Hello,

We run goods handling under contract inside chemical and pharmaceutical plants, and we build our own equipment for it. We need a battery-powered driverless forklift truck for halls with explosive gas (zone 1, IIB T4), to ISO 3691-4. We will build 40 a year.

It moves our racks, 2,000 kg full. A rack has four sockets, 34 mm in bore and 35 deep, 300 apart fore and aft and 408 across, with the load's centre midway between them. Its foot frame is 450 deep and leaves 140 clear below the bearing faces. The drip tray above is 1,400 deep, its underside 200 above those faces. Racks stand close together, so only the forks and what they carry may go under or beside one. Stands have bearing faces up to 1,200 high, and a full rack should reach them within 20 seconds. The truck must know that a rack is seated.

Doors and goods lifts limit the truck to 1,350 wide, 2,150 high with forks down, 3,100 long and 2,800 kg empty. It should turn within a radius of 1,900. Floors are indoors, smooth and dry, with slopes of 3 degrees that it must take fully loaded. Travel speed is 1 m/s.

Our docks charge at 48 V through two contacts on the truck's right side, one above the other, 38 apart and centred 374 above the floor. A shift is 8 hours, and the mean draw shouldn't pass 1.2 kW, which is what a dock can put back between shifts.

Parts and labour should stay under 90,000 euros a truck. Our shop mills, turns, saws, welds, bends, paints and cuts plate and sheet. Around us we have foundries, a forge, gear cutters, moulders, extruders, printing services, platers, electronics assemblers and dealers in certified equipment.

Please tell us early if a target won't hold.

Regards,
Head of equipment

**Design reasoning**

**Two tonnes, far out in front**

The rack settles the front of the truck. Its tray reaches 700 mm back from the middle of the sockets, so the forks' upright face must stand further back than that. I take 780, which leaves 78 to the cladding on the shank. The space under the tray's overhang is free, so each fork gets a load sensor there, in a housing that rises 158 above the bearing face, against 200 available. Four pins of 30 enter the sockets, 29.5 deep.

A stacker with straddle legs would carry the load between its wheels and need no counterweight, but its legs would run beside the rack. So this is a counterbalanced truck: two load wheels beside the mast, ending behind the fork face, and one wheel at the rear.

The load axle lies 150 behind the fork face, so the lever is 930 and the load's moment 2,000 × 0.93 = 1,860 kg m. My parts add up to about 3,210 kg, with their centre an estimated 808 behind that axle: 2,590 kg m, a margin of 1.4. Sixteen steel slabs give some 905 kg of this, 1,373 behind the axle. A cast counterweight would fill the corners better, but needs a pattern for 40 trucks a year. Flame-cut slabs on tie rods need none. The lead-acid battery adds 345 kg of useful weight and costs less than a certified lithium one.

**A single-stage mast**

Rack faces at 1,200 need little lift. I let the forks' undersides run from 50 to 1,300. A two-stage mast would be shorter when lowered, but uprights ending at 1,850 already pass the doors, so I save the second pair and its rollers. A cylinder lifting directly would need 1,250 of stroke. Through two chains it needs 625, and its barrel ends at 1,000.

The price is double force. Load and carriage, about 2,284 kg, ask 2 × 22.4 = 44.8 kN. On a 63 bore (3,117 mm²) that is 144 bar. Lifting stops at 165 and the relief valve opens at 185. Each chain carries 11.2 kN and breaks at 66.7. The pump's 11.5 L/min moves the rod at 61 mm/s, and so the empty forks at about 120.

The overhanging load also twists the carriage against its four rollers. They stand 370 apart in height: 19.6 kN × 935 / 370 / 2 = 25 kN each, about 26 with the carriage's own weight, on rollers rated for 35. The same couple, some 19 kN m, pulls the mast's top forward. Two braces hold it to the body's front wall, with about 10.5 kN in each. The forks are bought forged, rated for 1,000 kg each at 780. They see roughly 250 MPa in the shank, where the side threads and the cable groove weaken it. ISO 2330's proof at three times the load makes that 750, but 42CrMo4 this thick yields from about 650: the maker must temper it harder or thicken the shank.

**One wheel that pushes, steers and stops**

Two driven wheels would grip better, but every flameproof motor costs dearly, so I use one steered drive wheel. With 90 degrees of steering each way the truck turns about the middle of its load axle. The tail corner then sweeps √(600² + 1,565²) = 1,676.

The traction motor gives 5.5 N m × 39 × 0.9, or about 190 N m, at the wheel, and 575 at its peak. On the level the full truck needs about 130 (5,210 kg, 2% rolling drag, radius 125). A 3 degree slope brings that to 460, so the motor can take slopes only for a short time, with little left for starting. Whether that time is enough for the buyer's slopes must be worked out; if it isn't, the motor must grow.

Steering on the spot, empty, puts 2,150 kg on this wheel: 0.6 × 21.1 kN × 30 mm = 380 N m. The servo gives 300 continuously and 750 at its peak through a 5:1 gear pair, which is enough for a short turn. The wheel hangs in a slewing bearing under a mounting plate. The plate's bearing seat and servo bore are milled in one set-up, since they fix the gear centres.

Full, the drive wheel carries only about 610 kg, and it alone is braked. At a friction of 0.6 that is 3.6 kN, or 0.7 m/s²: about 0.7 m to stop from 1 m/s. The brake's 16 N m through 39:1 is more than the tyre of the full truck can use. Stopping forks first would take still more weight off it. So the truck travels tail first, and forks first at 0.3 m/s at most.

**Keeping ignition inside**

A purged cabinet would need its own air supply on board. I put the electrics in two flameproof boxes of welded plate instead. The joint under each lid is 40 wide, with a gap under 0.15. At the 10 bar proof pressure, 390 × 290 of opening pushes with 113 kN, or 5.1 kN on each of 22 M10 bolts. Motors, scanners, glands and switches are bought certified. Fork and limit sensors run on intrinsically safe lines, kept apart from the power cables.

The battery gives off hydrogen, so its case breathes through 470 cm² of slots level with the cells' tops, and the roof has about as much. Stainless steel covers the forks, so that no bare carbon steel rubs on a rack. A trailing chain drains static.

Three safety scanners look out under the floor plate, 55 above the ground. The forks travel at 200, over that plane. The fork sensors' cable is 9 thick and hangs in a loop of radius 68 inside the mast. The traction motor's cables rise beside the steering axis, where they twist.

**Plate, bar and little else**

At 40 a year nothing earns a tool. The chassis, mast and boxes are mostly S355: laser-cut plate, sawn bar and mast channel, welded. That asks for flat pieces and for holes that forgive welding. The mast's M16 bolts stand in holes of 22, with jack screws and shims of nominally 3 to set it plumb. Covers are S235 sheet with straight bends.

I weld and paint the chassis first, then fit the load wheels. The steering drive is built on the bench and lowered in. Scanners, ballast and pump follow, then the mast, the cylinder, the carriage from above, and the chains. Boxes, battery and covers come last. The battery rolls out through the side door on five rollers. Both box lids are reached through a roof hatch, though the rear bolts of the power box lie 88 behind the opening, so one works there at arm's length under the roof.

**Against the brief**

- Load of 2,000 kg at the sockets: met by calculation for a centred load at rest, with the forks at their full rating and the load tyres at 2,300 of 2,400 kg. Braking forks first and a load off centre use up that margin, so the load tyres need a higher rating, and the balance must be worked out for both, then tested. The forks' proof is open.
- Rack entry: met in height, as the pins pass at 126 under 140. Their cones find the sockets from up to 13 aside; whether the truck docks that closely is to be tested.
- Stands: met. The bearing face rises to 1,346, against 1,200.
- Only forks under or beside a rack: met, as all else ends at least 100 behind the tray.
- Rack seated: a load sensor on each fork; to be tested.
- Full lift in 20 s: about 13 s at an estimated 95 mm/s; to be tested.
- Width: met so far, 1,209 over the door handle; whether the load wheels' brakes and new safety edges stay within 1,350 must still be checked. Height: met, 1,935 over the lidar. Length: met, 2,785 without a rack; a rack's tray brings it to 3,195, 95 too long for doors and lifts unless the buyer allows it. Turning radius: met, 1,676 without a rack and 1,764 with a tray 1,350 wide.
- Mass of 2,800 kg: missed, at about 3,210. The far load centre asks for the ballast. Dropping 410 kg of slabs would cut the margin to (2,590 − 410 × 1.373) / 1,860 = 1.09. So the truck stays out of the goods lifts until the buyer confirms that they carry 3,210 kg empty and 5,210 full, plus what the load wheels' brakes and new safety edges add.
- 1 m/s: tail first only, and only just, as the motor's limit of 3,000 rpm gives 1.007 m/s; to be tested. Forks first, or with the forks below about 105, where they shade the scanners, the truck is held to 0.3, or to less if the new safety edges need it; the buyer must say if that will do.
- 3 degrees fully loaded: missed as yet. The truck takes them only with the load uphill, on a clean, dry floor with a friction of 0.6. With the load downhill the brake may not hold it. To be tested. The load wheels need spring-applied brakes too, to hold the 5,210 × 9.81 × sin 3° = 2.7 kN; their torque must be worked out so that a stop can't tip the truck forward. Hub and bearings now fill the space between leg and toe guard, so wheels and legs must be redrawn to take them.
- Dock contacts: height and spacing met, 38 apart and centred at 374. They lie on the right looking toward the tail, but on the left looking toward the forks: the buyer must say which he means, and if it is the second, they move across. They are bare, so the docks must stand outside zone 1, which he must confirm too.
- 8 hours: 48 V × 250 Ah × 0.8 / 1.2 kW = 8 h, with nothing spare. Worn to 80% of its capacity, the battery lasts 6.4 h, so it must grow or the draw fall to 0.96 kW. The mean draw is an estimate. Both are to be tested.
- Zone 1: to be tested and certified.
- ISO 3691-4: missed as yet, and then to be tested and certified. A small patch close to the truck stays hidden from the scanners. Safety edges round the load wheels' toe guards must cover it, within the 105 free before a rack's tray, and the speed must be low enough to stop in their depth, both forks first and in tight turns, which swing one toe guard forward at up to half the drive wheel's speed.
- 90,000 euros: not costed. The single drive wheel, the slabs, the lead-acid battery and the lack of tooling serve it.

The model below doesn't have the load wheels' brakes or the new safety edges yet. I won't release it for building until both are in and every point above that needs no built truck to test is settled.

design.py (build123d, millimetres) builds the pieces and their assembly, and ends with product, the parts list, where each made piece names the folder of its shop programs. Its other words: bodies: what moves as one, the first standing still; joins: how the copies of a body hold; joints: a tree, each at 0 in the pose drawn; stops: copies that meet at the end of a range; couples: gears, screws, belts and cables; rolls: how it runs on the floor; cables: drawn only; order: each copy with the way it comes from, and how far; show: about six seconds of the product at work; along: threaded on before the wire is fixed; carries: the load of its use; yearly: how many are made in a year; spec: the ratings, loads, sizes and flows of such a product; drives: what moves each axis; tools: tool points with their payload; unit: two parts of one bought reducer or screw; tolerances: datums, sizes and fits that matter, by piece. Part 1 of 6:

FILE: design.py
"""Explosion-proof counterbalanced forklift AGV, 2 t: one steered drive wheel, two load wheels, a single-stage mast with a 2:1 chain lift."""

import math

from build123d import *


# ---------------------------------------------------------------- sizes
# x runs across the truck, y rearward, z up. Pairs are (from, to); sizes across are given for the right side.

# Metric threads, ISO 261, and their clearance holes, ISO 273 medium
PITCH = {3: 0.5, 4: 0.7, 5: 0.8, 6: 1, 8: 1.25, 10: 1.5, 12: 1.75, 16: 2, 20: 2.5}
CLEAR = {3: 3.4, 4: 4.5, 5: 5.5, 6: 6.6, 8: 9, 10: 11, 12: 13.5, 16: 17.5, 20: 22}
SUNK_HEAD = {4: 8.96, 6: 13.44}  # ISO 10642
PRESS = 0.02  # of a turning outer ring in its seat, ISO 286 N7
WELD_PLAY = 0.4  # of a tab or spigot in its cut hole
EDGE_BREAK, CORNER_R = 0.3, 1  # of the cut edges and the plates' corners that a hand meets
SETTING_HOLE, HEAVY_WASHER = 22, (17, 40, 6)  # round the M16 bolts between two weldments, under DIN 7349 washers
GLAND, SMALL_GLAND = (25, 32, 16), (20, 24, 9)  # Ex d cable glands: thread (1.5 pitch), across flats, and the cable that each seals on

# Body
HALF_WIDTH, SKIN = 580, 3
WALL_Y, WALL_T, TAIL_Y = 245, 10, 1495
ROOF_Z, BROW, SLOPE_Y, SHOULDER_Z, SEAM_Z = 1440, 60, 1180, 1275, 1260
HOOD_GAP, FRAME_WINDOW_Z = 4, 1190  # the hood stands on four feet, clear above panels, frames and wall
HOOD_FOOT_X, HOOD_FOOT_YS, HOOD_FOOT, HOOD_LUG_T, HOOD_LUG_HOLE = 540, (380, 1120), (60, 50, 8), 10, 16  # the holes take up 4 each way
HAND_SLOT, HAND_SLOT_AT = (102, 46), (437, 1153)
HOSE_SLOT, HOSE_SLOT_AT = (180, 62), (334, 350)
WALL_HOLES, WALL_HOLE_D = [(469, 823), (549, 823), (518, 347)], 10
DOOR_Y, DOOR_Z, DOOR_T, DOOR_DEPTH, DOOR_LAP = (385, 775), (260, 982), 2, 12.5, 15
GASKET, GASKET_INSET, CAM_RAMP = (10, 13), 4.5, (8, 2.5)  # the gasket is squeezed to 11
HINGE_X, HINGE_Y, HINGE_ZS, HINGE_LENGTH = HALF_WIDTH + 12, DOOR_Y[1] + 9, (362, 870), 92
LOCK_AT = (450, 678)
STRIP_H, STRIP_T = 44, 2
UPPER_STRIP_AT, LOWER_STRIP_AT, LONG_STRIP, LONG_STRIP_PITCH = (897, 1236), (852, 165), 1176, 352
MIDDLE_STRIP_AT, MIDDLE_STRIP, MIDDLE_STRIP_PITCH = (1153, 647), 672, 211
DOOR_STRIP_Y, DOOR_STRIP, DOOR_STRIP_PITCH = 660, 220, 170
SONAR_YS, SONAR_Z, SONAR_D = (300, 876, 1323), 530, 64
TAIL_SONAR_X = 535
PANEL_THREAD = 22  # M22 x 1.5 stems of the panel parts
CHARGER_AT, CHARGER, CHARGER_T = (1077, 374), (225, 90), 10
CONTACT, CONTACT_T, CONTACT_SINK, CONTACT_AT, CONTACT_PITCH = (130, 22), 6, 4, (20, 19), 90
LAMP_AT, LAMP_PITCH = (1457, 750), 44
PLUG_AT, PLUG_HOLE = (900, 1368), 24
EDGE_Y, EDGE_Z, EDGE_H, EDGE_DEPTH = 935, 122, 34, 20
BEACON_AT, BEACON_D, BEACON_LEAD_Y = (490, 1085), 130, 885
STOP_AT = (500, 530)
CONTROL_Z, CONTROL_XS = 1125, {"Display": [-210], "Key switch": [-70], "Push button": [0, 70], "Pendant socket": [140]}  # on the tail
VENT, VENT_PITCH, VENT_COUNT, VENT_DOWN = (120, 8), (150, 20), (7, 7), 100  # 460 cm2 in the slope of the roof
HATCH_Y, HATCH, HATCH_T, HATCH_OPENING, HATCH_SCREW_PITCH = 745, (640, 850), 2, (520, 790), 400  # over the lids of both boxes
HATCH_RAIL, HATCH_RAIL_X, HOOK_YS, HOOK_D = (50, 830, 8), 287, (700, 1100), 24  # the four hooks stand round the hood's centre of mass
CONNECTOR, CONNECTOR_Z, SIDE_CONNECTOR_Y, TAIL_CONNECTOR_X = (110, 36, 40), 1212, 860, 400
STATIC_AT = (540, 785)

# Chassis
FLOOR_Z, FLOOR_T, FLOOR_NOSE_Y, FLOOR_NOTCH = 80, 25, -85, (305, -30)
FRAME_T, FRAME_Z = 10, (95, 1255)
BULKHEAD_Y, RAIL_X, RAIL_Z, RAIL = 810, 275, 1000, (40, 20)
WEB_X, DECK_Z, DECK_T, DECK_OPENING = 255, 365, 20, (410, 490)
TRAY_Z, TRAY_T, TRAY_WIDTH = 220, 10, 390
GUIDE_H, GUIDE_T, GUIDE_PLAY, GUIDE_FLARE, BATTERY_STOP_T = 70, 5, 2, 25, 20
BED_ROLLER_D, BED_SPINDLE_D, BED_ROLLERS, BED_PITCH = 40, 14, 5, 190
SLAB_XS, UPPER_SLAB_X, SLAB_Y, SLAB_LENGTH, SLAB_T, SLABS, TIE_PITCH = (300, 562), 510, 1323, 310, 100, 4, 200  # four of each width a side
SCANNER_Y, FLANK_SCANNER_AT, SCANNER_PITCH, SCANNER_HOLE, SCANNER_DROP = 320, (350, 1085), 124, 90, 67
SKID_Z, SKID_D, SKID_T, SKID_LEG = 30, 100, 5, (40, 56)  # the leg's width, and how far it stands from the scanner's axis
SERVICE_WINDOW, SERVICE_WINDOW_Z = (480, 150), 225
PUMP_BAY, BULKHEAD_WINDOW = (285, 540, 840, 990), (-185, 235, 135, 335)  # openings that drain and air the bays
PUMP_AT, PUMP_Z, PUMP_PITCH = (-425, 907), 720, 82
JUNCTION_Z, JUNCTION, JUNCTION_PITCH = 700, (300, 160, 80), 324
ISOLATOR_AT, ISOLATOR, ISOLATOR_PITCH, SOCKET_X, SOCKET_THREAD = (490, 915), (130, 160, 65), 100, 512, 36
CHARGING_UNIT_AT, CHARGING_UNIT, CHARGING_UNIT_PITCH = (490, 730), (130, 130, 90), 80
DOCK_SWITCH, DOCK_SWITCH_AT = (30, 44, 20), -70  # behind the charging plate, ahead of its contacts
DOOR_EARTH_AT, BOX_EARTH_AT, RAIL_EARTH_Y = (545, 647), (-RAIL_X, 70), 790
HOSE_D, HOSE_HOLE = 14, 26

FLOOR_TOP = FLOOR_Z + FLOOR_T
WALL_BACK = WALL_Y + WALL_T
SKIN_X = HALF_WIDTH - SKIN
FRAME_X = SKIN_X - FRAME_T
FRAME_Y = TAIL_Y - SKIN - FRAME_T
DECK_TOP = DECK_Z + DECK_T
TRAY_TOP = TRAY_Z + TRAY_T
BED_Z = TRAY_TOP + GUIDE_H / 2
BED_TOP = BED_Z + BED_ROLLER_D / 2
TIE_X = (SLAB_XS[0] + UPPER_SLAB_X) / 2
DOORWAY = (DOOR_Y[0] + DOOR_LAP, DOOR_Y[1] - DOOR_LAP, DOOR_Z[0] + DOOR_LAP, DOOR_Z[1] - DOOR_LAP)
DOOR_X = HALF_WIDTH + 0.5 + DOOR_DEPTH

# Legs and load wheels
LEG_X, LEG_T, LEG_OUT, LEG_TOP, LEG_NOSE_Y = 455, 20, HALF_WIDTH, 212, -152
AXLE_Y, LOAD_R, LOAD_WIDTH, GUARD_R, GUARD_T = -50, 115, 110, 130, 5
GUARD_ARC, GUARD_DIP_R = (156, 60), 40
LEG_SIDE_GAP = 7  # round the tyre, behind the toe guard
TOE_Y, TOE_Z, TOE_T, TOE_TAB, TOE_SCREW_ZS = -175, (35, 163), 4, 14, (95, 122, 149)
TOE_OUT, TOE_BACK, TOE_R, TOE_HOLE, TOE_LUG, TOE_LUG_Y = 595, (90, 207), 120, 124, 25, 66
AXLE_ROOT, WHEEL_BEARING, WHEEL_SPACER = 60, (50, 90, 20), 48  # bearing 6210
TYRE_BAND, TYRE_EDGE = 5, 3
HUB_D, HUB_X, HUB_CAP_D, HUB_CAP_T, HUB_CAP_PCD, KEEPER_T = 160, 478, 118, 3, 104, 6
WHEEL_BEARING_XS = (HUB_X + 7, HUB_X + 7 + WHEEL_BEARING[2] + WHEEL_SPACER)
KEEPER_X = WHEEL_BEARING_XS[1] + WHEEL_BEARING[2]
TOE_LUG_AT = (TOE_LUG_Y, LEG_TOP - GUARD_T - TOE_LUG / 2)

# Mast
MAST_X, MAST_Y, MAST_TOP, CHANNEL = 365, 25, 1850, (180, 55, 20)
FOOT_T, FOOT_TOP = 15, 320  # foot and tie stand 5 behind the lower rollers' track, which leaves their fillets room
FOOT_FLANGE, FOOT_BOLT_XS, FOOT_BOLT_Y = (560, 90, 25), (-230, -60, 60, 230), 178
JACK_LUG, JACK_LUG_AT, JACK_AT = (80, 165, 20), (60, 180), (405, 146)
TIE_T, TIE_Z, HEAD_T, HEAD_Z = 15, (880, 1100), 20, (1640, 1740)
STAY_T, STAY_BORE, STAY_CAP, STAY_SCREW_X = 25, 76, (120, 52), 49
COVER_T, COVER_H, COVER_ZS, COVER_SCREW_PITCH, COVER_SCREW_Y = 2, 660, (557, 1428), 156, 105
BRACE_T, BRACE_Y, BRACE_Z, BRACE_RIB_Z, BRACE_RIB_T = 20, -30, (946, 1096), 1008, 15
BRACE_BOLT_AT, BRACE_BOLT_PITCH, BRACE_FLANGE_X = (494, 1023), (52, 98), (350, 549)
SHIM_T = 3  # the nominal pack; it is made thicker or thinner until the mast stands plumb
SHELF, SHELF_XS, SHELF_AT = (150, 75, 10), (-215, 80), (100, 1815)
LIDAR_AT, ANTENNA_AT, OPTICAL_HEAD_AT, SHELF_LEAD_Z = (0, 180), (-110, 180), (-175, 180), 1300
LOCATOR = (30, 50, 160)
END_STOP, END_STOP_X, END_STOP_PITCH = (60, 40, 20), 275, 32
SWITCH_Y, SWITCH_ZS, SWITCH, SWITCH_PITCH = -30, (510, 1715), (40, 70, 40), 46
GAUGE_AT, GAUGE_HOOD, GAUGE_SCREWS, WIRE_AT = (-176, 230), (130, 122, 102), (90, 148), (-215, 45)
HOSE_X, PORT_Z = 230, 200
LOOP_XS, LOOP_Y, LOOP_FEED_Z, LOOP_Z = (125, 261), 30, 1070, 835

MAST_IN = MAST_X - CHANNEL[1]
MAST_BACK = MAST_Y + CHANNEL[0] / 2
FOOT_Y = MAST_BACK - FOOT_T
BRACE_BACK = WALL_Y - SHIM_T

# Lift: the fork's underside runs from 50 to 1300, and travels at 200, over the scanners' plane; the ram goes half as far
FORK_Z, LIFT, TRAVEL_Z = 965, (50, 1300), 200
RAM_Y, BORE, BARREL_D, ROD_D, SEAT = 15, 63, 75, 40, (80, 10, 71)
LEAD_IN, FOOT_GROOVE = (5.5, 15), (53, 30, 40)  # the bore's, to ISO 5597: length and angle; diameter, from, to
BARREL_Z, SPIGOT, PISTON_H, ROD_SOCKET = (260, 1000), 10, 50, 10
COLLAR_D, COLLAR_H, GLAND_H, GLAND_PCD, BREATHER = 108, 25, 15, 92, (25, 3)
SEAL_GROOVE, GUIDE_GROOVE = (53, 6, 14), (60, 24, 39)  # diameter, from, to
G38 = (16.662, 1.337)  # ISO 228 G3/8: major diameter and pitch
PORT_FACE, PORT_SPOT, PORT_SEAL, WELD_BEVEL = 33, 28, (17.3, 23.8, 2), 3  # ISO 1179-1 port with a bonded seal
ROD_RING, ROD_RING_DEPTH = (20, 3), 2.4  # O-ring, squeezed 20%
CHAIN_X, CHAIN_PITCH, CHAIN_H, CHAIN_PIN, CHAIN_LINKS = 92, 15.875, 15, 6, (17, 21)  # leaf chain LH1044
SHEAVE_Z, SHEAVE_R, SHEAVE_W, SHEAVE_LIP, SHEAVE_BEARING = 1715, 60, 38, 4, (35, 72, 27)  # bearing 3207
CROSSHEAD_D, CROSSHEAD_SOCKET, CROSSHEAD_SCREW = 70, 22, 19
CHAIN_KEEPER, CHAIN_KEEPER_T, CHAIN_KEEPER_Z, KEEPER_SPACER = (228, 60, 30), 5, 70, (25, 4)  # 2.5 over the chains
ANCHOR_D, ANCHOR_H, ANCHOR_STUD, ANCHOR_PIN_Z, ANCHOR_SET = 30, 38, 100, 30, 35  # each anchor can take up 22 of chain wear
ANCHOR_SLOT, ANCHOR_SLOT_PITCH = (5, 17), 9.5

RAM_OUT = (FORK_Z - LIFT[0]) / 2
STROKE = (LIFT[1] - LIFT[0]) / 2
PISTON_Z = BARREL_Z[0] + SPIGOT + RAM_OUT
ROD_Z = PISTON_Z + PISTON_H - ROD_SOCKET
GLAND_SPIGOT = BARREL_Z[1] - (BARREL_Z[0] + SPIGOT + STROKE + PISTON_H)
SHEAVE_X = CHAIN_X - SHEAVE_W / 2
JOURNAL_X = SHEAVE_X + SHEAVE_LIP

# Carriage and forks: heights are measured from the fork's underside
PLATE_X, PLATE_Y, PLATE_T, PLATE_Z, WINDOW_Z = 446, -155, 25, (90, 497), (162, 430)
LIP, NOTCH_XS = (16, 13), (82, 349)  # the carriage is ISO 2328 class 2: 407 high, with lips 16 thick and 13 high
ROLLER_PLATE_X, ROLLER_PLATE_T, ROLLER_PLATE_Z, ROLLER_ZS = 283, 20, (70, 545), (130, 500)
ROLLER, STUB_ROOT, STUB_COLLAR, STUB_END, PAD_T = (60, 139.5, 26), 50, 8, 59, 2.4
ROLLER_TREAD = 32  # at the rated load each roller carries 25.8 kN, and presses 665 MPa on its track
LUG, LUG_Z, LUG_LENGTH = (50, 40), 115, 108
END_BAR, END_BAR_Z, POST_BOLT_Y, POST_BOLT_ZS = (30, 35), (310, 480), -113, (335, 465)
POST_T, BACKREST_Z, BACKREST_BAR = 15, 850, (25, 60)
GUARD, GUARD_CORNER, GUARD_Z, GUARD_Y, GUARD_FACE_T, GUARD_RIM, GUARD_SCREW_X = (980, 352), 45, 845, -138, 3, (2, 24), 175
VANE_X, VANE_T = -388, 6
WIRE_TAB_Z = 335
FORK_BOX_AT, FORK_BOX, FORK_BOX_PITCH = (5, 435), (95, 60, 44), 83
FORK_X, FORK_W, FORK_T, FORK_LENGTH = 204, 100, 45, 1070
FORK_HEEL_R, FORK_CHAMFER = 22, 2
FORK_TOP, HOOK_Y, HOOK_PLAY = 575, -113, (0.5, 1.5)
CLAD_T, CLAD_GAP, CLAD_TOP = 1.5, 0.25, 540
SOLE_T, SOLE_END, SOLE_SCREW_PITCH, SOLE_HOLE = 3, -175, (50, 320), 4.8  # the holes are ISO 273 coarse
SOLE_SLIDE = 3  # behind the front row the screws stand in slots: the fork's threads stray 0.7 each way, and its laden underside shortens 0.4
BLADE_SCREW_YS, BLADE_SCREW_Z = [-676 - 130 * k for k in range(5)], 15
SHANK_SCREW_Y, SHANK_SCREW_ZS = -176, (228, 500)
PIN_YS, PIN_D, PIN_H, PIN_FLATS = (-830, -1130), 30, 31, 27
NOSE, NOSE_TIP, NOSE_H, TIP_SENSOR_PITCH = 55, 86, 32, 30
HEEL_Y, HEEL_TOP, HEEL_KNEE, HEEL_SLOPE, CHEEK_T = (-648, -168), 205, -243, 10, 10
HEEL_SCREWS, HEEL_GUIDE_AT = [(-626, 21), (-192, 18)], (-190, 163)
HEEL_SLOT, SHOULDER = (13, 9), (8, 10.2)  # the laden shank bends 1.6 away from the cheek, which slides there on a shoulder screw
HEEL_SENSOR_AT, HEEL_SENSOR_Z, HEEL_SENSOR_PITCH = (-626, 94), 70, 26
FORK_STOP, FORK_STOP_Z, FORK_STOP_BOLT, FORK_STOP_PITCH = (66, 104, 12), 153, 100, 62
FORK_STOP_THREAD, FORK_STOP_DRILL = 16, 19  # blind, as roller plates and chain lugs are welded on behind
PLATE_TOOLING_ZS = (200, 400)  # holes behind the forks, by which the plate is screwed down for milling
FORK_LEAD_AT, FORK_LEAD_D, FORK_GROOVE, COVER_NOTCH = (-56, 240), 36, 6, (14, 16)
TONGUE, NOSE_COUNTERBORE, TIP_SCREW_Y = (60, 16, 30), 10, -40

PLATE_BACK = PLATE_Y + PLATE_T
FORK_FACE = PLATE_Y - FORK_T
CORE_END = FORK_FACE - FORK_LENGTH + NOSE
CLAD_X = FORK_W / 2 + CLAD_GAP + CLAD_T
BLADE_TOP = FORK_T + CLAD_T
NOSE_Z = BLADE_TOP - NOSE_H
ROLLER_X = ROLLER_PLATE_X + ROLLER_PLATE_T + STUB_COLLAR
STOP_LUG_Z = HEAD_Z[1] - LIFT[1]
BUFFER_H = LIFT[0] + ROLLER_PLATE_Z[0] - FLOOR_TOP

DRIVE_Y, DRIVE_R, DRIVE_WIDTH, DRIVE_HUB_D, DRIVE_HUB_WEB, WHEEL_PCD = 1155, 125, 120, 190, (-45, -25), 100  # the hub is dished round the gearbox's main bearing
MOUNT, MOUNT_T, MOUNT_BOLT_X, MOUNT_BOLT_YS = (500, 560), 20, 228, (-200, -80, 80, 200)
SLEW_D, SLEW_H, SLEW_STEP, SLEW_PCD, SLEW_SEAT, MOTOR_PILOT = (210, 272, 336), 35, 5, (240, 306), 3, (110, 3.5)
MODULE, GEAR_TEETH, PINION_TEETH, GEAR_T, PINION_T, BACKLASH, GEAR_BORE = 4, 90, 18, 30, 34, 0.25, 200
PINION_ANGLE, PINION_BORE, KEY, SERVO_PILOT, SERVO_PITCH = 44, 25, (8, 3.3), 80, 90  # key DIN 6885 8 x 7
STEER_RANGE, STEER_TRIP, STEER_OVERRUN = 90, 2, 8  # the switches trip 2 degrees past the range, and the posts stand 8 past it
STOP_R, POST_D, POST_H, DOG_T, DOG_BOLT_XS = 220, 30, 60, 25, (-150, -120)
GEAR_GUARD_R, GEAR_GUARD_T, GEAR_PAN_Z, GEAR_PAN_T = (191, 47), 2, 295, 5  # round the gear and round the pinion
HELICAL_RATIO, BEVEL_RATIO, LAYSHAFT_X, HELICAL_Z, GEARBOX_FLANGE_Z = 5, 7.8, 102, (264, 284), 292
MOTOR_D, MOTOR_H, MOTOR_PCD, MOTOR_SHAFT, CAP_PCD, CAP_ROOM, BRAKE, BRAKE_PCD, ENCODER_PCD = 144, 280, 172, 19, 137, 83, (100, 40), 84, 64

GEAR_Z = DECK_TOP - SLEW_H - SLEW_STEP - GEAR_T
PINION_Z = GEAR_Z - (PINION_T - GEAR_T) / 2
MOUNT_TOP = DECK_TOP + MOUNT_T
MOTOR_Z = GEAR_Z + 8
MOTOR_TOP = MOTOR_Z + MOTOR_H
SWITCH_ANGLE = 180 - STEER_RANGE - STEER_TRIP - math.degrees(math.asin(DOG_T / 2 / STOP_R))
POST_ANGLE = 180 - STEER_RANGE - STEER_OVERRUN - math.degrees(math.asin((POST_D + DOG_T) / 2 / STOP_R))

# Battery
CASE, CASE_H, CASE_BASE_T, CASE_SIDE_T, CASE_END_T, CASE_Y = (820, 300), 640, 6, 3, 6, sum(DOOR_Y) / 2
CASE_RIM, CASE_TONGUE_X, CASE_BOLT_AT, CLAMP = 6, 430, (450, 100), (40, 20, 18)  # the clamp's length, width and nose
CASE_LEAD_PITCH, CASE_LEAD_Z, CASE_LID_T, CASE_LID_SCREW = 70, 598, 2, (110, 626)
CASE_EYE_AT, LINER_T = (110, 580), 1.5
CASE_VENT, CASE_VENT_PITCH, SIDE_VENT_Z = (145, 11), (158, 22, 20), 600  # EN 62485-3 asks 460 cm2 in and out at 12.5 A: 30 slots in the sides, 32 in the lid
LOUVRE, LOUVRE_ANGLE = (785, 16, 1.5), 40  # louvres and hood keep spray from 60 degrees off the slots, IP23 to IEC 60079-7
VENT_HOOD, VENT_HOOD_PITCH, STANDOFF = (800, 280, 2), (500, 220), (7.1, 25)
CELL, CELL_ROWS = (200, 48, 570), (4, 6)  # IEC 60254-2, 2 PzS 250

GUIDE_GAP = CASE[1] + 2 * (CASE_RIM + GUIDE_PLAY)
CASE_SEAT_X = -CASE[0] / 2 - CASE_RIM
CASE_ROOM = (CASE[0] - 2 * CASE_END_T, CASE[1] - 2 * CASE_SIDE_T)

# Flameproof boxes, with a greased flame path 40 wide; each is proved at 10 bar to IEC 60079-1
BOX_YS, BOX_BASE, BOX_BASE_T, BOX_ROOM, BOX_WALL = (560, 1060), (600, 330), 15, (390, 290, 180), 12
BOX_FLANGE, FLANGE_T, LID_T, FACING, LID_BOLT_INSET, BOX_BOLT_PITCH = (470, 370), 19.5, 19.5, 0.5, 17, 270
BOX_NOTCH = (222, -100, 50)  # between the feet of the base: from x outward, and from y to y
GLAND_PITCH, GLAND_Z, GLAND_ROWS = 55, 135, (120, 165)
HANDLE, HANDLE_D, HANDLE_R, HANDLE_X = (130, 55), 12, 20, 150
GEAR_PLATE, GEAR_PLATE_T, GEAR_PLATE_PITCH, EAR_T = (380, 280), 6, (356, 262), 3
BOARD, BOARD_T, BOARD_PITCH, BOARD_AT, SPACER_H = (130, 90), 1.6, (120, 80), (-95, -55), 10
POWER_UNITS = {  # place on the gear plate, and size
    "Main fuse": ((22, 0), (80, 40, 40)), "Main contactor": ((22, 52), (80, 55, 55)), "Second contactor": ((22, 111), (80, 55, 55)), "Precharge relay": ((120, 80), (100, 24, 35)),
    "Key relay": ((22, -34), (80, 24, 40)), "Fuse block": ((22, -93), (80, 90, 45)), "Minus bar": ((120, 110), (100, 30, 30)),
    "Steering drive": ((120, 0), (110, 130, 45)), "Traction inverter": ((-97, 75), (150, 120, 55)),
    "Pump controller": ((-97, -58), (150, 125, 50)), "Converter": ((120, -103), (110, 44, 40))}
CONTROL_UNITS = {
    "Vehicle controller": ((95, 65), (170, 110, 55)), "Safety relay": ((105, -58), (130, 120, 55)),
    "Zener barriers": ((-100, 104), (120, 55, 55)), "Modem": ((-110, 40), (110, 60, 35))}

BOX_Z = RAIL_Z + RAIL[1]
FLANGE_Z = BOX_BASE_T + BOX_ROOM[2]
GEAR_PLATE_TOP = BOX_BASE_T + GEAR_PLATE_T
CASE_Z = BED_TOP + CASE_BASE_T
POLE_Z = CASE_Z + CASE_LEAD_Z


# ---------------------------------------------------------------- patterns
def row(count, pitch, middle=0):
    return [middle + pitch * (k - (count - 1) / 2) for k in range(count)]


def corners(pitch, middle=(0, 0)):
    return [(u, v) for v in row(2, pitch[1], middle[1]) for u in row(2, pitch[0], middle[0])]


def polar(radius, angle, middle=(0, 0)):
    return (middle[0] + radius * math.cos(math.radians(angle)), middle[1] + radius * math.sin(math.radians(angle)))


def ring(pcd, count, start=0, middle=(0, 0)):
    return [polar(pcd / 2, start + 360 * k / count, middle) for k in range(count)]


def paired(points):
    """The points, and their mirror images on the left side."""
    return [(side * u, *rest) for side in (1, -1) for u, *rest in points]


def shifted(points, by):
    return [(u + by[0], v + by[1]) for u, v in points]


LONG_STRIP_HOLES = [(u, 0) for u in row(4, LONG_STRIP_PITCH)]
MIDDLE_STRIP_HOLES = [(u, 0) for u in row(4, MIDDLE_STRIP_PITCH)]
DOOR_STRIP_HOLES = [(u, 0) for u in row(2, DOOR_STRIP_PITCH)]
PANEL_SCREWS = shifted(LONG_STRIP_HOLES, UPPER_STRIP_AT) + shifted(LONG_STRIP_HOLES, LOWER_STRIP_AT) + shifted(MIDDLE_STRIP_HOLES, MIDDLE_STRIP_AT)
EDGE_LEAD_AT = (EDGE_Y + 30, EDGE_Z)
TAIL_LEAD_AT = (282, EDGE_Z)
DOOR_STRIP_SCREWS = shifted(DOOR_STRIP_HOLES, (DOOR_STRIP_Y, MIDDLE_STRIP_AT[1]))
SIDE_EDGE_HOLES, TAIL_EDGE_HOLES = row(2, 440), row(3, 500)
EDGE_SCREWS = [(u + (EDGE_Y + TAIL_Y) / 2, EDGE_Z) for u in SIDE_EDGE_HOLES]
TAIL_EDGE_SCREWS = [(u, EDGE_Z) for u in TAIL_EDGE_HOLES]
TAIL_SCREWS = paired([(540, z) for z in row(3, 470, 690)]) + [(u, UPPER_STRIP_AT[1]) for u in row(3, 500)]
HOOD_FEET = paired([(HOOD_FOOT_X, y) for y in HOOD_FOOT_YS])
HINGE_HOLES = [(16, v) for v in row(2, 62)]
HINGE_SCREWS = [p for z in HINGE_ZS for p in shifted(HINGE_HOLES, (HINGE_Y, z))]
LAMP_SCREWS = [(LAMP_AT[0], z) for z in row(2, LAMP_PITCH, LAMP_AT[1])]
CHARGER_HOLES = corners((CHARGER[0] - 20, CHARGER[1] - 20))
CONTACT_PLACES = [(CONTACT_AT[0], side * CONTACT_AT[1]) for side in (1, -1)]
CHARGING_UNIT_SCREWS = [(CHARGING_UNIT_AT[0], z) for z in row(2, CHARGING_UNIT_PITCH, CHARGING_UNIT_AT[1])]
CONTACT_HOLES = [(u, 0) for u in row(2, CONTACT_PITCH)]
CONTACT_SCREWS = [p for at in CONTACT_PLACES for p in shifted(CONTACT_HOLES, at)]
ROOF_PART_HOLES = ring(80, 3, 90)
BRACE_BOLTS = corners(BRACE_BOLT_PITCH, BRACE_BOLT_AT)
FOOT_BOLTS = [(x, FOOT_BOLT_Y) for x in FOOT_BOLT_XS]
BUFFERS = paired([(ROLLER_PLATE_X + ROLLER_PLATE_T / 2, MAST_Y)])
TIE_RODS = paired([(TIE_X, y) for y in row(2, TIE_PITCH, SLAB_Y)])
SCANNERS = [(0, SCANNER_Y), *paired([FLANK_SCANNER_AT])]
SCANNER_SCREWS = [(x, SCANNER_Y) for x in row(2, SCANNER_PITCH)] + [(x, y) for x, middle in SCANNERS[1:] for y in row(2, SCANNER_PITCH, middle)]
BED_XS = row(BED_ROLLERS, BED_PITCH)
HATCH_SCREW_YS = row(3, HATCH_SCREW_PITCH, HATCH_Y)
HATCH_SCREWS = paired([(HATCH_RAIL_X, y) for y in HATCH_SCREW_YS])
HATCH_HOLES = shifted(HATCH_SCREWS, (0, -HATCH_Y))
JUNCTION_SCREWS = [(x, JUNCTION_Z) for x in row(2, JUNCTION_PITCH)]
PUMP_SCREWS = [(x, PUMP_Z) for x in row(2, PUMP_PITCH, PUMP_AT[0])]
GUARD_HOLES = paired([(GUARD_SCREW_X, BACKREST_Z - GUARD_Z)])
CONTROLS_AT = {name: [(x, CONTROL_Z) for x in xs] for name, xs in CONTROL_XS.items()}
SHELF_LEADS = [(x, SHELF_LEAD_Z) for x, _ in (LIDAR_AT, ANTENNA_AT, OPTICAL_HEAD_AT)]
SOLE_SCREWS = [(x, y) for y in row(4, SOLE_SCREW_PITCH[1], (CORE_END + SOLE_END) / 2) for x in row(2, SOLE_SCREW_PITCH[0])]
SOLE_HOLES, SOLE_SLOTS = SOLE_SCREWS[:2], SOLE_SCREWS[2:]
TIP_SCREWS = [(x, TIP_SCREW_Y) for x in row(2, TIP_SENSOR_PITCH)]
MOUNT_BOLTS = paired([(MOUNT_BOLT_X, y) for y in MOUNT_BOLT_YS])
PINION_AT = polar(MODULE * (GEAR_TEETH + PINION_TEETH) / 2, PINION_ANGLE)
STOP_POSTS = [polar(STOP_R, side * POST_ANGLE) for side in (1, -1)]
STEER_SWITCHES = [polar(STOP_R, side * SWITCH_ANGLE) for side in (1, -1)]
SLEW_BOLTS = [ring(pcd, 8, 22.5) for pcd in SLEW_PCD]
GEAR_PAN_HOLES, GEAR_PAN_SCREWS = ([polar(205, start + angle) for angle in (-19, 19, -90)] for start in (0, PINION_ANGLE))
COVER_HOLES = row(5, COVER_SCREW_PITCH)
END_STOP_SCREWS = paired([(x, MAST_BACK - HEAD_T / 2) for x in row(2, END_STOP_PITCH, END_STOP_X)])
GAUGE_HOLES = [(u, -30) for u in row(2, 60)]
FORK_STOP_BOLTS = paired(corners((2 * FORK_STOP_BOLT, FORK_STOP_PITCH), (FORK_X, FORK_STOP_Z)))
PLATE_TOOLING_HOLES = paired([(FORK_X, z) for z in PLATE_TOOLING_ZS])
CASE_BOLTS = [(CASE_BOLT_AT[0], side * CASE_BOLT_AT[1]) for side in (1, -1)]
SIDE_VENT_ZS = row(3, CASE_VENT_PITCH[2], SIDE_VENT_Z)
SIDE_VENTS = [(x, z) for x in row(5, CASE_VENT_PITCH[0]) for z in SIDE_VENT_ZS]
LID_VENTS = [(x, y) for x in row(4, CASE_VENT_PITCH[0]) for y in row(8, CASE_VENT_PITCH[1])]
CASE_LEADS = [(y, CASE_LEAD_Z) for y in row(2, CASE_LEAD_PITCH)]
BOX_BOLTS = corners((2 * RAIL_X, BOX_BOLT_PITCH))
LID_SPAN = (BOX_FLANGE[0] - 2 * LID_BOLT_INSET, BOX_FLANGE[1] - 2 * LID_BOLT_INSET)
LID_BOLTS = [(u, v) for u in row(7, LID_SPAN[0] / 6) for v in row(2, LID_SPAN[1])] + [(u, v) for u in row(2, LID_SPAN[0]) for v in row(4, LID_SPAN[1] / 5)]
POWER_ENTRIES = [(y, GLAND_Z) for y in row(5, GLAND_PITCH)]  # large and small in turn
PHASE_ENTRIES = [(x, GLAND_Z) for x in row(3, 45, -100)]  # in the power box's rear side, one for each phase of the traction motor
CONTROL_ENTRIES = [*zip((-90, -70, -50, -30, 45, 45, -10), 4 * GLAND_ROWS), (110, GLAND_Z)]  # the last is large
WAY_X, WAY_Z = 520, SONAR_Z  # the sensor lines run along the sides
HOSE_RISER = (-215, BULKHEAD_Y + 50)


def ears(at, size):
    """The two screws of a unit with fixing ears."""
    return [(at[0] + side * (size[0] / 2 - 6), at[1]) for side in (1, -1)]


# ---------------------------------------------------------------- features
CUT = Mode.SUBTRACT
ON_BASE = (Align.CENTER, Align.CENTER, Align.MIN)


def rect(u0, u1, v0, v1, radius=0, mode=Mode.ADD):
    """A rectangle between its edges, in the open sketch."""
    with Locations(((u0 + u1) / 2, (v0 + v1) / 2)):
        RectangleRounded(abs(u1 - u0), abs(v1 - v0), radius, mode=mode) if radius else Rectangle(abs(u1 - u0), abs(v1 - v0), mode=mode)


def holes(points, d):
    """Round holes in the open sketch. A tapped one is drawn at its thread's diameter."""
    with Locations(*points):
        Circle(d / 2, mode=CUT)


def block(x0, x1, y0, y1, z0, z1, mode=Mode.ADD):
    with Locations(((x0 + x1) / 2, (y0 + y1) / 2, (z0 + z1) / 2)):
        Box(abs(x1 - x0), abs(y1 - y0), abs(z1 - z0), mode=mode)


def post(d, z0, z1, at=((0, 0),), mode=Mode.ADD):
    with Locations(*[(u, v, min(z0, z1)) for u, v in at]):
        Cylinder(d / 2, abs(z1 - z0), align=ON_BASE, mode=mode)


def outline(*points):
    """A face through corners (u, v), or (u, v, radius) where they are rounded."""
    spots = [p[:2] for p in points]
    if sum(a[0] * b[1] - a[1] * b[0] for a, b in zip(spots, spots[1:] + spots[:1])) < 0:
        spots.reverse()
    with BuildSketch() as face:
        Polygon(*spots, align=None)
        for u, v, radius in (p for p in points if len(p) == 3):
            fillet(face.vertices().sort_by_distance((u, v, 0))[0], radius)
    return face.sketch


def profile(*points):
    """The half section (radius, height) of a round piece, to be revolved about Z."""
    return Plane.XZ * outline(*points)


def folded(t, radius, *path):
    """The section of a sheet, t thick, that lies to the right of the path. radius is the inside one, unless a corner names its own."""
    spots = [Vector(p[:2]) for p in path]
    ways = [(b - a).normalized() for a, b in zip(spots, spots[1:])]
    normals = [Vector(w.Y, -w.X) for w in ways]
    near, far = [path[0]], [tuple(spots[0] + normals[0] * t)[:2]]
    for k, corner in enumerate(path[1:-1], 1):
        inside = corner[2] if len(corner) == 3 else radius
        turns_right = ways[k - 1].cross(ways[k]).Z < 0
        mitre = spots[k] + (normals[k - 1] + normals[k]) * (t / (1 + normals[k - 1].dot(normals[k])))
        near.append((*corner[:2], inside + t * turns_right))
        far.append((mitre.X, mitre.Y, inside + t * (not turns_right)))
    return outline(*near, path[-1], tuple(spots[-1] + normals[-1] * t)[:2], *reversed(far))


def gear_outline(teeth):
    """Involute teeth, 20 degrees, the first on +X."""
    pitch_r = MODULE * teeth / 2
    base_r, root_r, tip_r = pitch_r * math.cos(math.radians(20)), pitch_r - 1.25 * MODULE, pitch_r + MODULE

    def involute(radius):
        pressure = math.acos(min(base_r / radius, 1))
        return math.degrees(math.tan(pressure) - pressure)

    def half_tooth(radius):
        return math.degrees((math.pi * MODULE / 2 - BACKLASH) / (2 * pitch_r)) + involute(pitch_r) - involute(radius)

    flank = [max(base_r, root_r), pitch_r, tip_r]
    with BuildSketch() as face:
        with BuildLine():
            for k in range(teeth):
                middle, following = 360 * k / teeth, 360 * (k + 1) / teeth
                for side in (-1, 1):
                    ThreePointArc(*[polar(r, middle + side * half_tooth(r)) for r in flank])
                    if base_r > root_r:
                        Line(*[polar(r, middle + side * half_tooth(r)) for r in (root_r, base_r)])
                ThreePointArc(*[polar(tip_r, middle + side * half_tooth(tip_r)) for side in (-1, 0, 1)])
                Line(polar(root_r, middle + half_tooth(root_r)), polar(root_r, following - half_tooth(root_r)))
        make_face()
        if base_r > root_r:
            fillet([v for v in face.vertices() if math.hypot(v.X, v.Y) < root_r + 0.01], 0.53 * MODULE)
    return face.sketch


class BlindHole(BasePartObject):
    """A drilled hole with its 118 degree point, from z = 0 down."""

    def __init__(self, d, depth):
        super().__init__(Solid.revolve(profile((0, 0), (d / 2, 0), (d / 2, -depth), (0, -depth - 0.3 * d)).face(), 360, Axis.Z), mode=CUT)


class TappedHole(BasePartObject):
    """A blind thread from z = 0 down; the tap drill goes three pitches further."""

    def __init__(self, size, depth):
        core, floor = (size - PITCH[size]) / 2, -depth - 3 * PITCH[size]
        section = profile((0, 0), (size / 2, 0), (size / 2, -depth), (core, -depth), (core, floor), (0, floor - 0.6 * core))
        super().__init__(Solid.revolve(section.face(), 360, Axis.Z), mode=CUT)


UP, DOWN, RIGHT, LEFT, REAR, FRONT = (0, 0, 1), (0, 0, -1), (1, 0, 0), (-1, 0, 0), (0, 1, 0), (0, -1, 0)


def aim(at, way):
    """A place whose Z points along way."""
    return Location(Plane(at, x_dir=(0, 1, 0) if way[0] else (1, 0, 0), z_dir=way))


def bore(d, start, way, length, mode=CUT):
    with Locations(aim(start, way)):
        Cylinder(d / 2, length, align=ON_BASE, mode=mode)


def deburr(faces, t=0):
    """Breaks the edges round these cut faces, of a piece t thick that neither router nor tumbler takes: it is done by hand."""
    chamfer([edge for face in faces for edge in face.outer_wire().edges() if edge.length > t + 0.1], EDGE_BREAK)


def boss(d, start, way, length):
    bore(d, start, way, length, Mode.ADD)


# ---------------------------------------------------------------- chassis
def make_floor_plate():
    notch_x, notch_y = FLOOR_NOTCH
    half = [(notch_x, notch_y, 10), (notch_x, FLOOR_NOSE_Y, 10), (LEG_X, FLOOR_NOSE_Y, CORNER_R), (LEG_X, WALL_Y), (FRAME_X, WALL_Y, CORNER_R), (FRAME_X, FRAME_Y, CORNER_R)]
    window = [(90, SCANNER_Y + 70, 20), (90, WALL_BACK + 60, 20), (LEG_X - 25, WALL_BACK + 60, 40), (LEG_X - 25, BULKHEAD_Y - 30, 40)]
    with BuildPart() as plate:
        with BuildSketch():
            add(outline(*half, *[(-x, *rest) for x, *rest in reversed(half)]))
            add(outline(*window, *[(-x, *rest) for x, *rest in reversed(window)]), mode=CUT)  # lets the air in to the battery
            for side in (1, -1):
                rect(side * PUMP_BAY[0], side * PUMP_BAY[1], *PUMP_BAY[2:], 30, CUT)
            holes([(0, DRIVE_Y)], 400)
            holes(FOOT_BOLTS, 16)
            holes(BUFFERS, 8)
            holes(TIE_RODS, 20)
            holes(SCANNERS, SCANNER_HOLE)
            holes(SCANNER_SCREWS + [STATIC_AT], 6)
        extrude(amount=FLOOR_T)
    return plate.part


def make_scanner_guard():
    """A skid under a scanner's head. Its one leg stands where the drive wheel shades the scanner anyway."""
    width, reach = SKID_LEG
    with BuildPart() as guard:
        extrude(Plane.YZ * folded(SKID_T, SKID_T, (0, SKID_T), (reach, SKID_T), (reach, FLOOR_Z - SKID_Z)), width / 2, both=True)
        post(SKID_D, 0, SKID_T)
    return guard.part


def make_front_wall():
    with BuildPart() as wall:
        with BuildSketch():
            rect(-HALF_WIDTH, HALF_WIDTH, FLOOR_TOP, ROOF_Z - BROW - HOOD_GAP / 2)
            for side in (1, -1):
                rect(side * (LEG_X - WELD_PLAY / 2), side * (LEG_X + LEG_T + WELD_PLAY / 2), FLOOR_TOP, LEG_TOP + WELD_PLAY, mode=CUT)
            with Locations(*paired([HAND_SLOT_AT])):
                SlotOverall(*HAND_SLOT, mode=CUT)
            with Locations(*paired([HOSE_SLOT_AT])):
                SlotOverall(*HOSE_SLOT, mode=CUT)
            holes(paired(BRACE_BOLTS), CLEAR[16])
            holes(WALL_HOLES, WALL_HOLE_D)
            holes([*SHELF_LEADS, (LOOP_XS[0], LOOP_FEED_Z)], SMALL_GLAND[0])
            holes(JUNCTION_SCREWS, 6)
        extrude(amount=WALL_T)
    return wall.part


def make_brace_pad():
    with BuildPart() as pad:
        with BuildSketch():
            RectangleRounded(BRACE_BOLT_PITCH[0] + 64, BRACE_BOLT_PITCH[1] + 64, 10)
            holes(corners(BRACE_BOLT_PITCH), 16)
        extrude(amount=BRACE_T)
    return pad.part


def make_side_frame():
    behind_post, ahead_of_tail = BULKHEAD_Y + 3 * FRAME_T, FRAME_Y - 47
    with BuildPart() as frame:
        with BuildSketch():
            rect(WALL_BACK, FRAME_Y + FRAME_T, *FRAME_Z)
            rect(*DOORWAY, 20, CUT)
            rect(WALL_BACK + 60, DOORWAY[1], DOORWAY[3] + 60, FRAME_WINDOW_Z, 20, CUT)
            rect(behind_post, ahead_of_tail, LOWER_STRIP_AT[1] + 50, MIDDLE_STRIP_AT[1] - 30, 20, CUT)
            rect(behind_post, ahead_of_tail, MIDDLE_STRIP_AT[1] + 30, FRAME_WINDOW_Z, 20, CUT)
            holes([(SONAR_YS[0], SONAR_Z)], 50)
            holes(PANEL_SCREWS + EDGE_SCREWS + HINGE_SCREWS, 6)
            holes(LAMP_SCREWS, 4)
            holes(ears((SIDE_CONNECTOR_Y, CONNECTOR_Z), CONNECTOR), 5)
            holes([LAMP_AT, EDGE_LEAD_AT], 16)
        extrude(amount=FRAME_T)
    return frame.part


def make_rear_frame():
    with BuildPart() as frame:
        with BuildSketch():
            rect(-FRAME_X, FRAME_X, *FRAME_Z)
            with Locations((0, SERVICE_WINDOW_Z)):
                RectangleRounded(*SERVICE_WINDOW, 15, mode=CUT)
            rect(-500, 500, DECK_TOP + 70, RAIL_Z - 50, 20, CUT)
            rect(-500, 500, RAIL_Z + 60, FRAME_WINDOW_Z, 20, CUT)
            holes(paired([(TAIL_SONAR_X, SONAR_Z)]), 40)
            holes(TAIL_SCREWS + TAIL_EDGE_SCREWS, 6)
            holes(ears((TAIL_CONNECTOR_X, CONNECTOR_Z), CONNECTOR), 5)
            holes([TAIL_LEAD_AT], 16)
        extrude(amount=FRAME_T)
    return frame.part


def make_bulkhead():
    with BuildPart() as plate:
        with BuildSketch():
            rect(-FRAME_X, FRAME_X, FLOOR_TOP, RAIL_Z)
            rect(-330, 400, DECK_TOP + 70, RAIL_Z - 70, 30, CUT)
            rect(*BULKHEAD_WINDOW, 30, CUT)
            holes([(HOSE_RISER[0], PORT_Z)], HOSE_HOLE)
            holes([DOOR_EARTH_AT], 6)
            with Locations(*paired([(WAY_X - 10, WAY_Z - 50)])):
                RectangleRounded(60, 170, 20, mode=CUT)
            holes(PUMP_SCREWS, CLEAR[10])
            holes([(ISOLATOR_AT[0], z) for z in row(2, ISOLATOR_PITCH, ISOLATOR_AT[1])], CLEAR[6])
            holes(CHARGING_UNIT_SCREWS, CLEAR[6])
        extrude(amount=FRAME_T)
    return plate.part


def make_drive_web():
    with BuildPart() as web:
        with BuildSketch():
            rect(BULKHEAD_Y + FRAME_T, FRAME_Y, FLOOR_TOP, DECK_Z)
            holes([(DRIVE_Y, (FLOOR_TOP + DECK_Z) / 2)], 120)
        extrude(amount=FRAME_T)
    return web.part


def make_drive_deck():
    with BuildPart() as deck:
        with BuildSketch():
            rect(-WEB_X - 2 * FRAME_T, WEB_X + 2 * FRAME_T, BULKHEAD_Y + FRAME_T - DRIVE_Y, FRAME_Y - DRIVE_Y)
            RectangleRounded(*DECK_OPENING, 20, mode=CUT)
            RectangleRounded(2 * WEB_X - 12, 50, 10, mode=CUT)  # lets the stop dog through
            holes(MOUNT_BOLTS, 16)
            holes([(HOSE_RISER[0], HOSE_RISER[1] - DRIVE_Y)], HOSE_HOLE)
        extrude(amount=DECK_T)
    return deck.part


def make_box_rail():
    with BuildPart() as rail:
        block(-RAIL[0] / 2, RAIL[0] / 2, WALL_BACK, FRAME_Y, 0, RAIL[1])
        post(12, 0, RAIL[1], [(0, y) for middle in BOX_YS for y in row(2, BOX_BOLT_PITCH, middle)], CUT)
        post(6, 0, RAIL[1], [(0, RAIL_EARTH_Y)], CUT)
    return rail.part


def make_battery_tray():
    with BuildPart() as tray:
        with BuildSketch():
            Rectangle(2 * FRAME_X, TRAY_WIDTH)
            with GridLocations(390, 0, 2, 1):
                RectangleRounded(350, 260, 30, mode=CUT)
            holes(CASE_BOLTS, 10)
        extrude(amount=TRAY_T)
    return tray.part


def make_battery_guide():
    """Carries the rollers' spindles, and flares toward the sill. Its inner face lies on y = 0; the rear one is the same, upside down."""
    with BuildPart() as guide:
        extrude(folded(GUIDE_T, GUIDE_T, (CASE_SEAT_X - BATTERY_STOP_T, 0), (CASE_TONGUE_X, 0), (FRAME_X - 5, -GUIDE_FLARE)), GUIDE_H / 2, both=True)
        for x in BED_XS:
            bore(CLEAR[8], (x, 0, 0), FRONT, GUIDE_T)
    return guide.part


def make_battery_stop():
    with BuildPart() as stop:
        Box(BATTERY_STOP_T, GUIDE_GAP, GUIDE_H, align=(Align.MAX, Align.CENTER, Align.MIN))
    return stop.part

def make_battery_clamp():
    """Drawn in x and z: it stands on the tray, shuts the battery's way out, and holds the tongue of its case down."""
    (length, width, nose), back, top = CLAMP, CASE_TONGUE_X + 0.5, TRAY_TOP + GUIDE_H
    with BuildPart() as clamp:
        extrude(outline((back, TRAY_TOP), (back + length, TRAY_TOP), (back + length, top, 5), (back - nose, top), (back - nose, CASE_Z), (back, CASE_Z)), width / 2, both=True)
        bore(CLEAR[10], (CASE_BOLT_AT[0], TRAY_TOP, 0), REAR, GUIDE_H)
    return clamp.part


def make_ballast_slab(out=SLAB_XS[1]):
    """Its origin lies between the two tie rods."""
    with BuildPart() as slab:
        with BuildSketch():
            rect(SLAB_XS[0] - TIE_X, out - TIE_X, -SLAB_LENGTH / 2, SLAB_LENGTH / 2, 15)
            holes([(0, y) for y in row(2, TIE_PITCH)], 24)
        extrude(amount=SLAB_T)
    return slab.part


def make_upper_slab():
    """Narrower, to leave the ultrasonic heads and the leads their room."""
    return make_ballast_slab(UPPER_SLAB_X)


# ---------------------------------------------------------------- legs and load wheels
def guard_line():
    """The top of a leg: round the wheel from 156 to 60 degrees, then level back to the wall."""
    axle, (start, end) = (AXLE_Y, LOAD_R), GUARD_ARC
    knee = polar(GUARD_R / math.cos(math.radians(start - end) / 2), (start + end) / 2, axle)
    leaves = polar(GUARD_R, end, axle)
    dip = (leaves[0] + (leaves[1] - LEG_TOP) * math.tan(math.radians(end)), LEG_TOP)
    return polar(2, start + 90, polar(GUARD_R, start, axle)), knee, dip


def make_leg_plate(deburred=True):
    toe, knee, dip = guard_line()
    with BuildPart() as plate:
        with BuildSketch():
            add(outline((LEG_NOSE_Y, FLOOR_Z), (LEG_NOSE_Y, toe[1]), toe, (*knee, GUARD_R), (*dip, GUARD_DIP_R), (WALL_BACK, LEG_TOP), (WALL_BACK, TRAY_Z),
                        (BULKHEAD_Y, TRAY_Z), (BULKHEAD_Y, FLOOR_TOP), (WALL_Y, FLOOR_TOP), (WALL_Y, FLOOR_Z)))
            with Locations((AXLE_Y, LOAD_R)):
                Circle(55)
            holes([(AXLE_Y, LOAD_R)], AXLE_ROOT + WELD_PLAY)
        extrude(amount=LEG_T)
        if deburred:
            deburr(plate.faces().filter_by(Axis.Z))
        with Locations(*[aim((LEG_NOSE_Y, z, LEG_T / 2), LEFT) for z in TOE_SCREW_ZS]):
            TappedHole(5, 15)
    return plate.part


def make_wheel_guard(deburred=True):
    toe, knee, dip = guard_line()
    with BuildPart() as guard:
        extrude(folded(GUARD_T, GUARD_DIP_R, toe, (*knee, GUARD_R - GUARD_T), dip, (WALL_Y, LEG_TOP)), LEG_OUT - LEG_X - LEG_T)
        if deburred:
            deburr(guard.faces().filter_by(Axis.Z), GUARD_T)
    return guard.part


def make_leg_side():
    """It follows the tyre up under the wheel guard's dip, and runs out into the arch, which hands it the leg's twist."""
    axle, end, top, dip = (AXLE_Y, LOAD_R), GUARD_ARC[1], LEG_TOP - GUARD_T, guard_line()[2]
    under_dip = (dip[0] - GUARD_T * math.tan(math.radians(90 - end) / 2), top, GUARD_DIP_R + GUARD_T)
    with BuildPart() as side:
        with BuildSketch():
            add(outline(axle, polar(GUARD_R - GUARD_T, end, axle), under_dip, (WALL_Y, top), (WALL_Y, FLOOR_TOP), (AXLE_Y, FLOOR_TOP)))
            holes([axle], 2 * (LOAD_R + LEG_SIDE_GAP))
        extrude(amount=GUARD_T)
    return side.part


def make_toe_guard():
    """The right one, drawn in place: it wraps round the wheel's front, and covers its outer side."""
    (low, high), (back, shoulder), axle = TOE_Z, TOE_BACK, (AXLE_Y, LOAD_R)
    inner, side_y = LEG_X + LEG_T / 2 + TOE_TAB / 2, TOE_Y + 3 * TOE_T
    start, end = 180 - math.degrees(math.asin((high - LOAD_R) / TOE_R)), 60
    with BuildPart() as toe:
        extrude(Plane.XY.offset(low) * folded(TOE_T, TOE_T, (TOE_OUT, side_y), (TOE_OUT, TOE_Y), (inner, TOE_Y), (inner, LEG_NOSE_Y)), high - low)
        with BuildSketch(Plane.YZ.offset(TOE_OUT - TOE_T)):
            with BuildLine():
                ThreePointArc(*[polar(TOE_R, angle, axle) for angle in (start, 90, end)])
                FilletPolyline(polar(TOE_R, end, axle), (back, shoulder), (back, low), (side_y, low), radius=15)
                Polyline((side_y, low), (side_y, high), polar(TOE_R, start, axle))
            make_face()
            holes([axle], TOE_HOLE)
            holes([TOE_LUG_AT], CLEAR[6])
        extrude(amount=TOE_T)
    return toe.part


def make_left_toe_guard():
    with BuildPart() as toe:
        add(make_toe_guard())
        mirror(about=Plane.YZ, mode=Mode.REPLACE)
    return toe.part


def make_toe_tab():
    """Welded to the toe guard's inner flange, it lies on the nose of the leg."""
    with BuildPart() as tab:
        with BuildSketch():
            rect(-TOE_TAB / 2, TOE_TAB / 2, FLOOR_Z, TOE_Z[1])
            holes([(0, z) for z in TOE_SCREW_ZS], CLEAR[5])
        extrude(amount=TOE_T)
    return tab.part


def make_toe_lug():
    """Welded on the leg's side, it takes the toe guard's rear screw."""
    length, side = TOE_OUT - TOE_T - LEG_OUT, TOE_LUG
    with BuildPart() as lug:
        block(-side / 2, side / 2, -side / 2, side / 2, -length, 0)
        post(6, -length, 0, mode=CUT)
    return lug.part


def make_stub_axle():
    root, seat, shoulder, end = AXLE_ROOT / 2, WHEEL_BEARING[0] / 2, WHEEL_BEARING_XS[0] - LEG_X, KEEPER_X - LEG_X - 0.5
    with BuildPart() as axle:
        revolve(profile((0, 0), (root - 1, 0), (root, 1), (root, LEG_T), (root + 5, LEG_T), (root + 5, LEG_T + 5), (root - 1, LEG_T + 5), (root - 1, shoulder),
                        (seat, shoulder), (seat, end - 1), (seat - 1, end), (0, end)), Axis.Z)
        with Locations((0, 0, end)):
            TappedHole(12, 22)
    return axle.part


def make_load_hub():
    seat, rim = (WHEEL_BEARING[1] - PRESS) / 2, HUB_D / 2
    inner, outer = WHEEL_BEARING_XS[0] + WHEEL_BEARING[2] - HUB_X, WHEEL_BEARING_XS[1] - HUB_X
    with BuildPart() as hub:
        revolve(profile((seat + 1, 0), (rim - 1, 0), (rim, 1), (rim, LOAD_WIDTH - 1), (rim - 1, LOAD_WIDTH), (seat + 1, LOAD_WIDTH), (seat, LOAD_WIDTH - 1),
                        (seat, outer), (seat - 4, outer), (seat - 4, inner), (seat, inner), (seat, 1)), Axis.Z)
        with Locations(*[(u, v, LOAD_WIDTH) for u, v in ring(HUB_CAP_PCD, 4, 45)]):
            TappedHole(5, 10)
    return hub.part


def make_wheel_spacer():
    with BuildPart() as spacer:
        post(58, 0, WHEEL_SPACER)
        post(WHEEL_BEARING[0] + 0.4, 0, WHEEL_SPACER, mode=CUT)
    return spacer.part


def make_wheel_keeper():
    with BuildPart() as keeper:
        with BuildSketch():
            Circle(29)
            holes([(0, 0)], CLEAR[12])
        extrude(amount=KEEPER_T)
    return keeper.part


def make_hub_cap():
    with BuildPart() as cap:
        with BuildSketch():
            Circle(HUB_CAP_D / 2)
            holes(ring(HUB_CAP_PCD, 4, 45), CLEAR[5])
        extrude(amount=HUB_CAP_T)
    return cap.part


# ---------------------------------------------------------------- mast
def make_mast_locator():
    with BuildPart() as locator:
        Box(LOCATOR[0], LOCATOR[2], LOCATOR[1], align=(Align.CENTER, Align.MIN, Align.MIN))
    return locator.part


def make_cylinder_seat():
    d, wall, height = SEAT
    with BuildPart() as seat:
        post(d, 0, height)
        post(d - 2 * wall, 0, height, mode=CUT)
        bore(8, (0, 0, sum(FOOT_GROOVE[1:]) / 2), LEFT, d)
    return seat.part


def make_upright(side=1):
    """The web's back lies on y = 0; the rear flange is at +x on the right upright."""
    depth, flange, wall = CHANNEL
    with BuildPart() as upright:
        with BuildSketch():
            rect(-depth / 2, depth / 2, 0, flange)
            rect(wall - depth / 2, depth / 2 - wall, wall, flange, mode=CUT)
        extrude(amount=MAST_TOP - FLOOR_TOP)
        deburr(upright.faces().sort_by(Axis.Z)[-1:])
        with Locations(*[aim((side * (COVER_SCREW_Y - MAST_Y), 0, middle + z - FLOOR_TOP), FRONT) for middle in COVER_ZS for z in COVER_HOLES]):
            TappedHole(6, 12)
        if side < 0:
            with Locations(*[aim((MAST_Y - SWITCH_Y, 0, z - FLOOR_TOP), FRONT) for middle in SWITCH_ZS for z in row(2, SWITCH_PITCH, middle)]):
                TappedHole(5, 12)
    return upright.part


def make_left_upright():
    return make_upright(-1)


def make_mast_foot():
    with BuildPart() as foot:
        with BuildSketch():
            rect(-MAST_IN, MAST_IN, FLOOR_TOP, FOOT_TOP)
            holes([(HOSE_X, PORT_Z)], HOSE_HOLE)
            holes(corners(GAUGE_SCREWS, GAUGE_AT), 5)
            holes(shifted(GAUGE_HOLES, GAUGE_AT), CLEAR[6])
            holes([(GAUGE_AT[0], PORT_Z)], 12)
        extrude(amount=FOOT_T)
    return foot.part


def make_foot_flange():
    """Lies behind the mast foot, where its bolts are reached from above."""
    with BuildPart() as flange:
        Box(*FOOT_FLANGE, align=(Align.CENTER, Align.MIN, Align.MIN))
        post(SETTING_HOLE, 0, FOOT_FLANGE[2], [(x, y - MAST_BACK) for x, y in FOOT_BOLTS], CUT)
    return flange.part


def make_jack_lug():
    """Its screw bears on the floor plate, and sets the forks level before the mast is shimmed and bolted."""
    with BuildPart() as lug:
        Box(*JACK_LUG, align=(Align.CENTER, Align.MIN, Align.MIN))
        post(16, 0, JACK_LUG[2], [(0, JACK_AT[1] - JACK_LUG_AT[0])], CUT)
    return lug.part


def make_mast_tie():
    with BuildPart() as tie:
        with BuildSketch():
            rect(-MAST_IN, MAST_IN, *TIE_Z)
            holes([(LOOP_XS[0], LOOP_FEED_Z)], SMALL_GLAND[0])
        extrude(amount=TIE_T)
    return tie.part


def make_mast_head():
    with BuildPart() as head:
        block(-MAST_IN, MAST_IN, -HEAD_T / 2, HEAD_T / 2, 0, HEAD_Z[1] - HEAD_Z[0])
        with Locations(*[(x, 0, HEAD_Z[1] - HEAD_Z[0]) for x, _ in END_STOP_SCREWS]):
            TappedHole(10, 20)
    return head.part


def make_lidar_shelf():
    """An angle on the mast head, drawn upside down: it holds lidar, antenna and optical head above the mast."""
    width, height, wall = SHELF

    def seen(points):
        return [(-x, y - SHELF_AT[0]) for x, y in points]

    with BuildPart() as shelf:
        with BuildSketch(Plane.YZ.offset(-SHELF_XS[1])):
            rect(0, width, 0, height)
            rect(wall, width, wall, height, mode=CUT)
        extrude(amount=SHELF_XS[1] - SHELF_XS[0])
        for d, points in ((CLEAR[6], shifted(ROOF_PART_HOLES, LIDAR_AT)), (14, [LIDAR_AT]), (PANEL_THREAD + 0.5, [ANTENNA_AT, OPTICAL_HEAD_AT])):
            post(d, 0, wall, seen(points), CUT)
    return shelf.part


def make_end_stop():
    width, depth, height = END_STOP
    with BuildPart() as stop:
        block(-width / 2, width / 2, HEAD_T / 2 - depth, HEAD_T / 2, 0, height)
        with Locations(*[(x, 0, height) for x in row(2, END_STOP_PITCH)]):
            CounterBoreHole(CLEAR[10] / 2, 8.5, 10)
    return stop.part
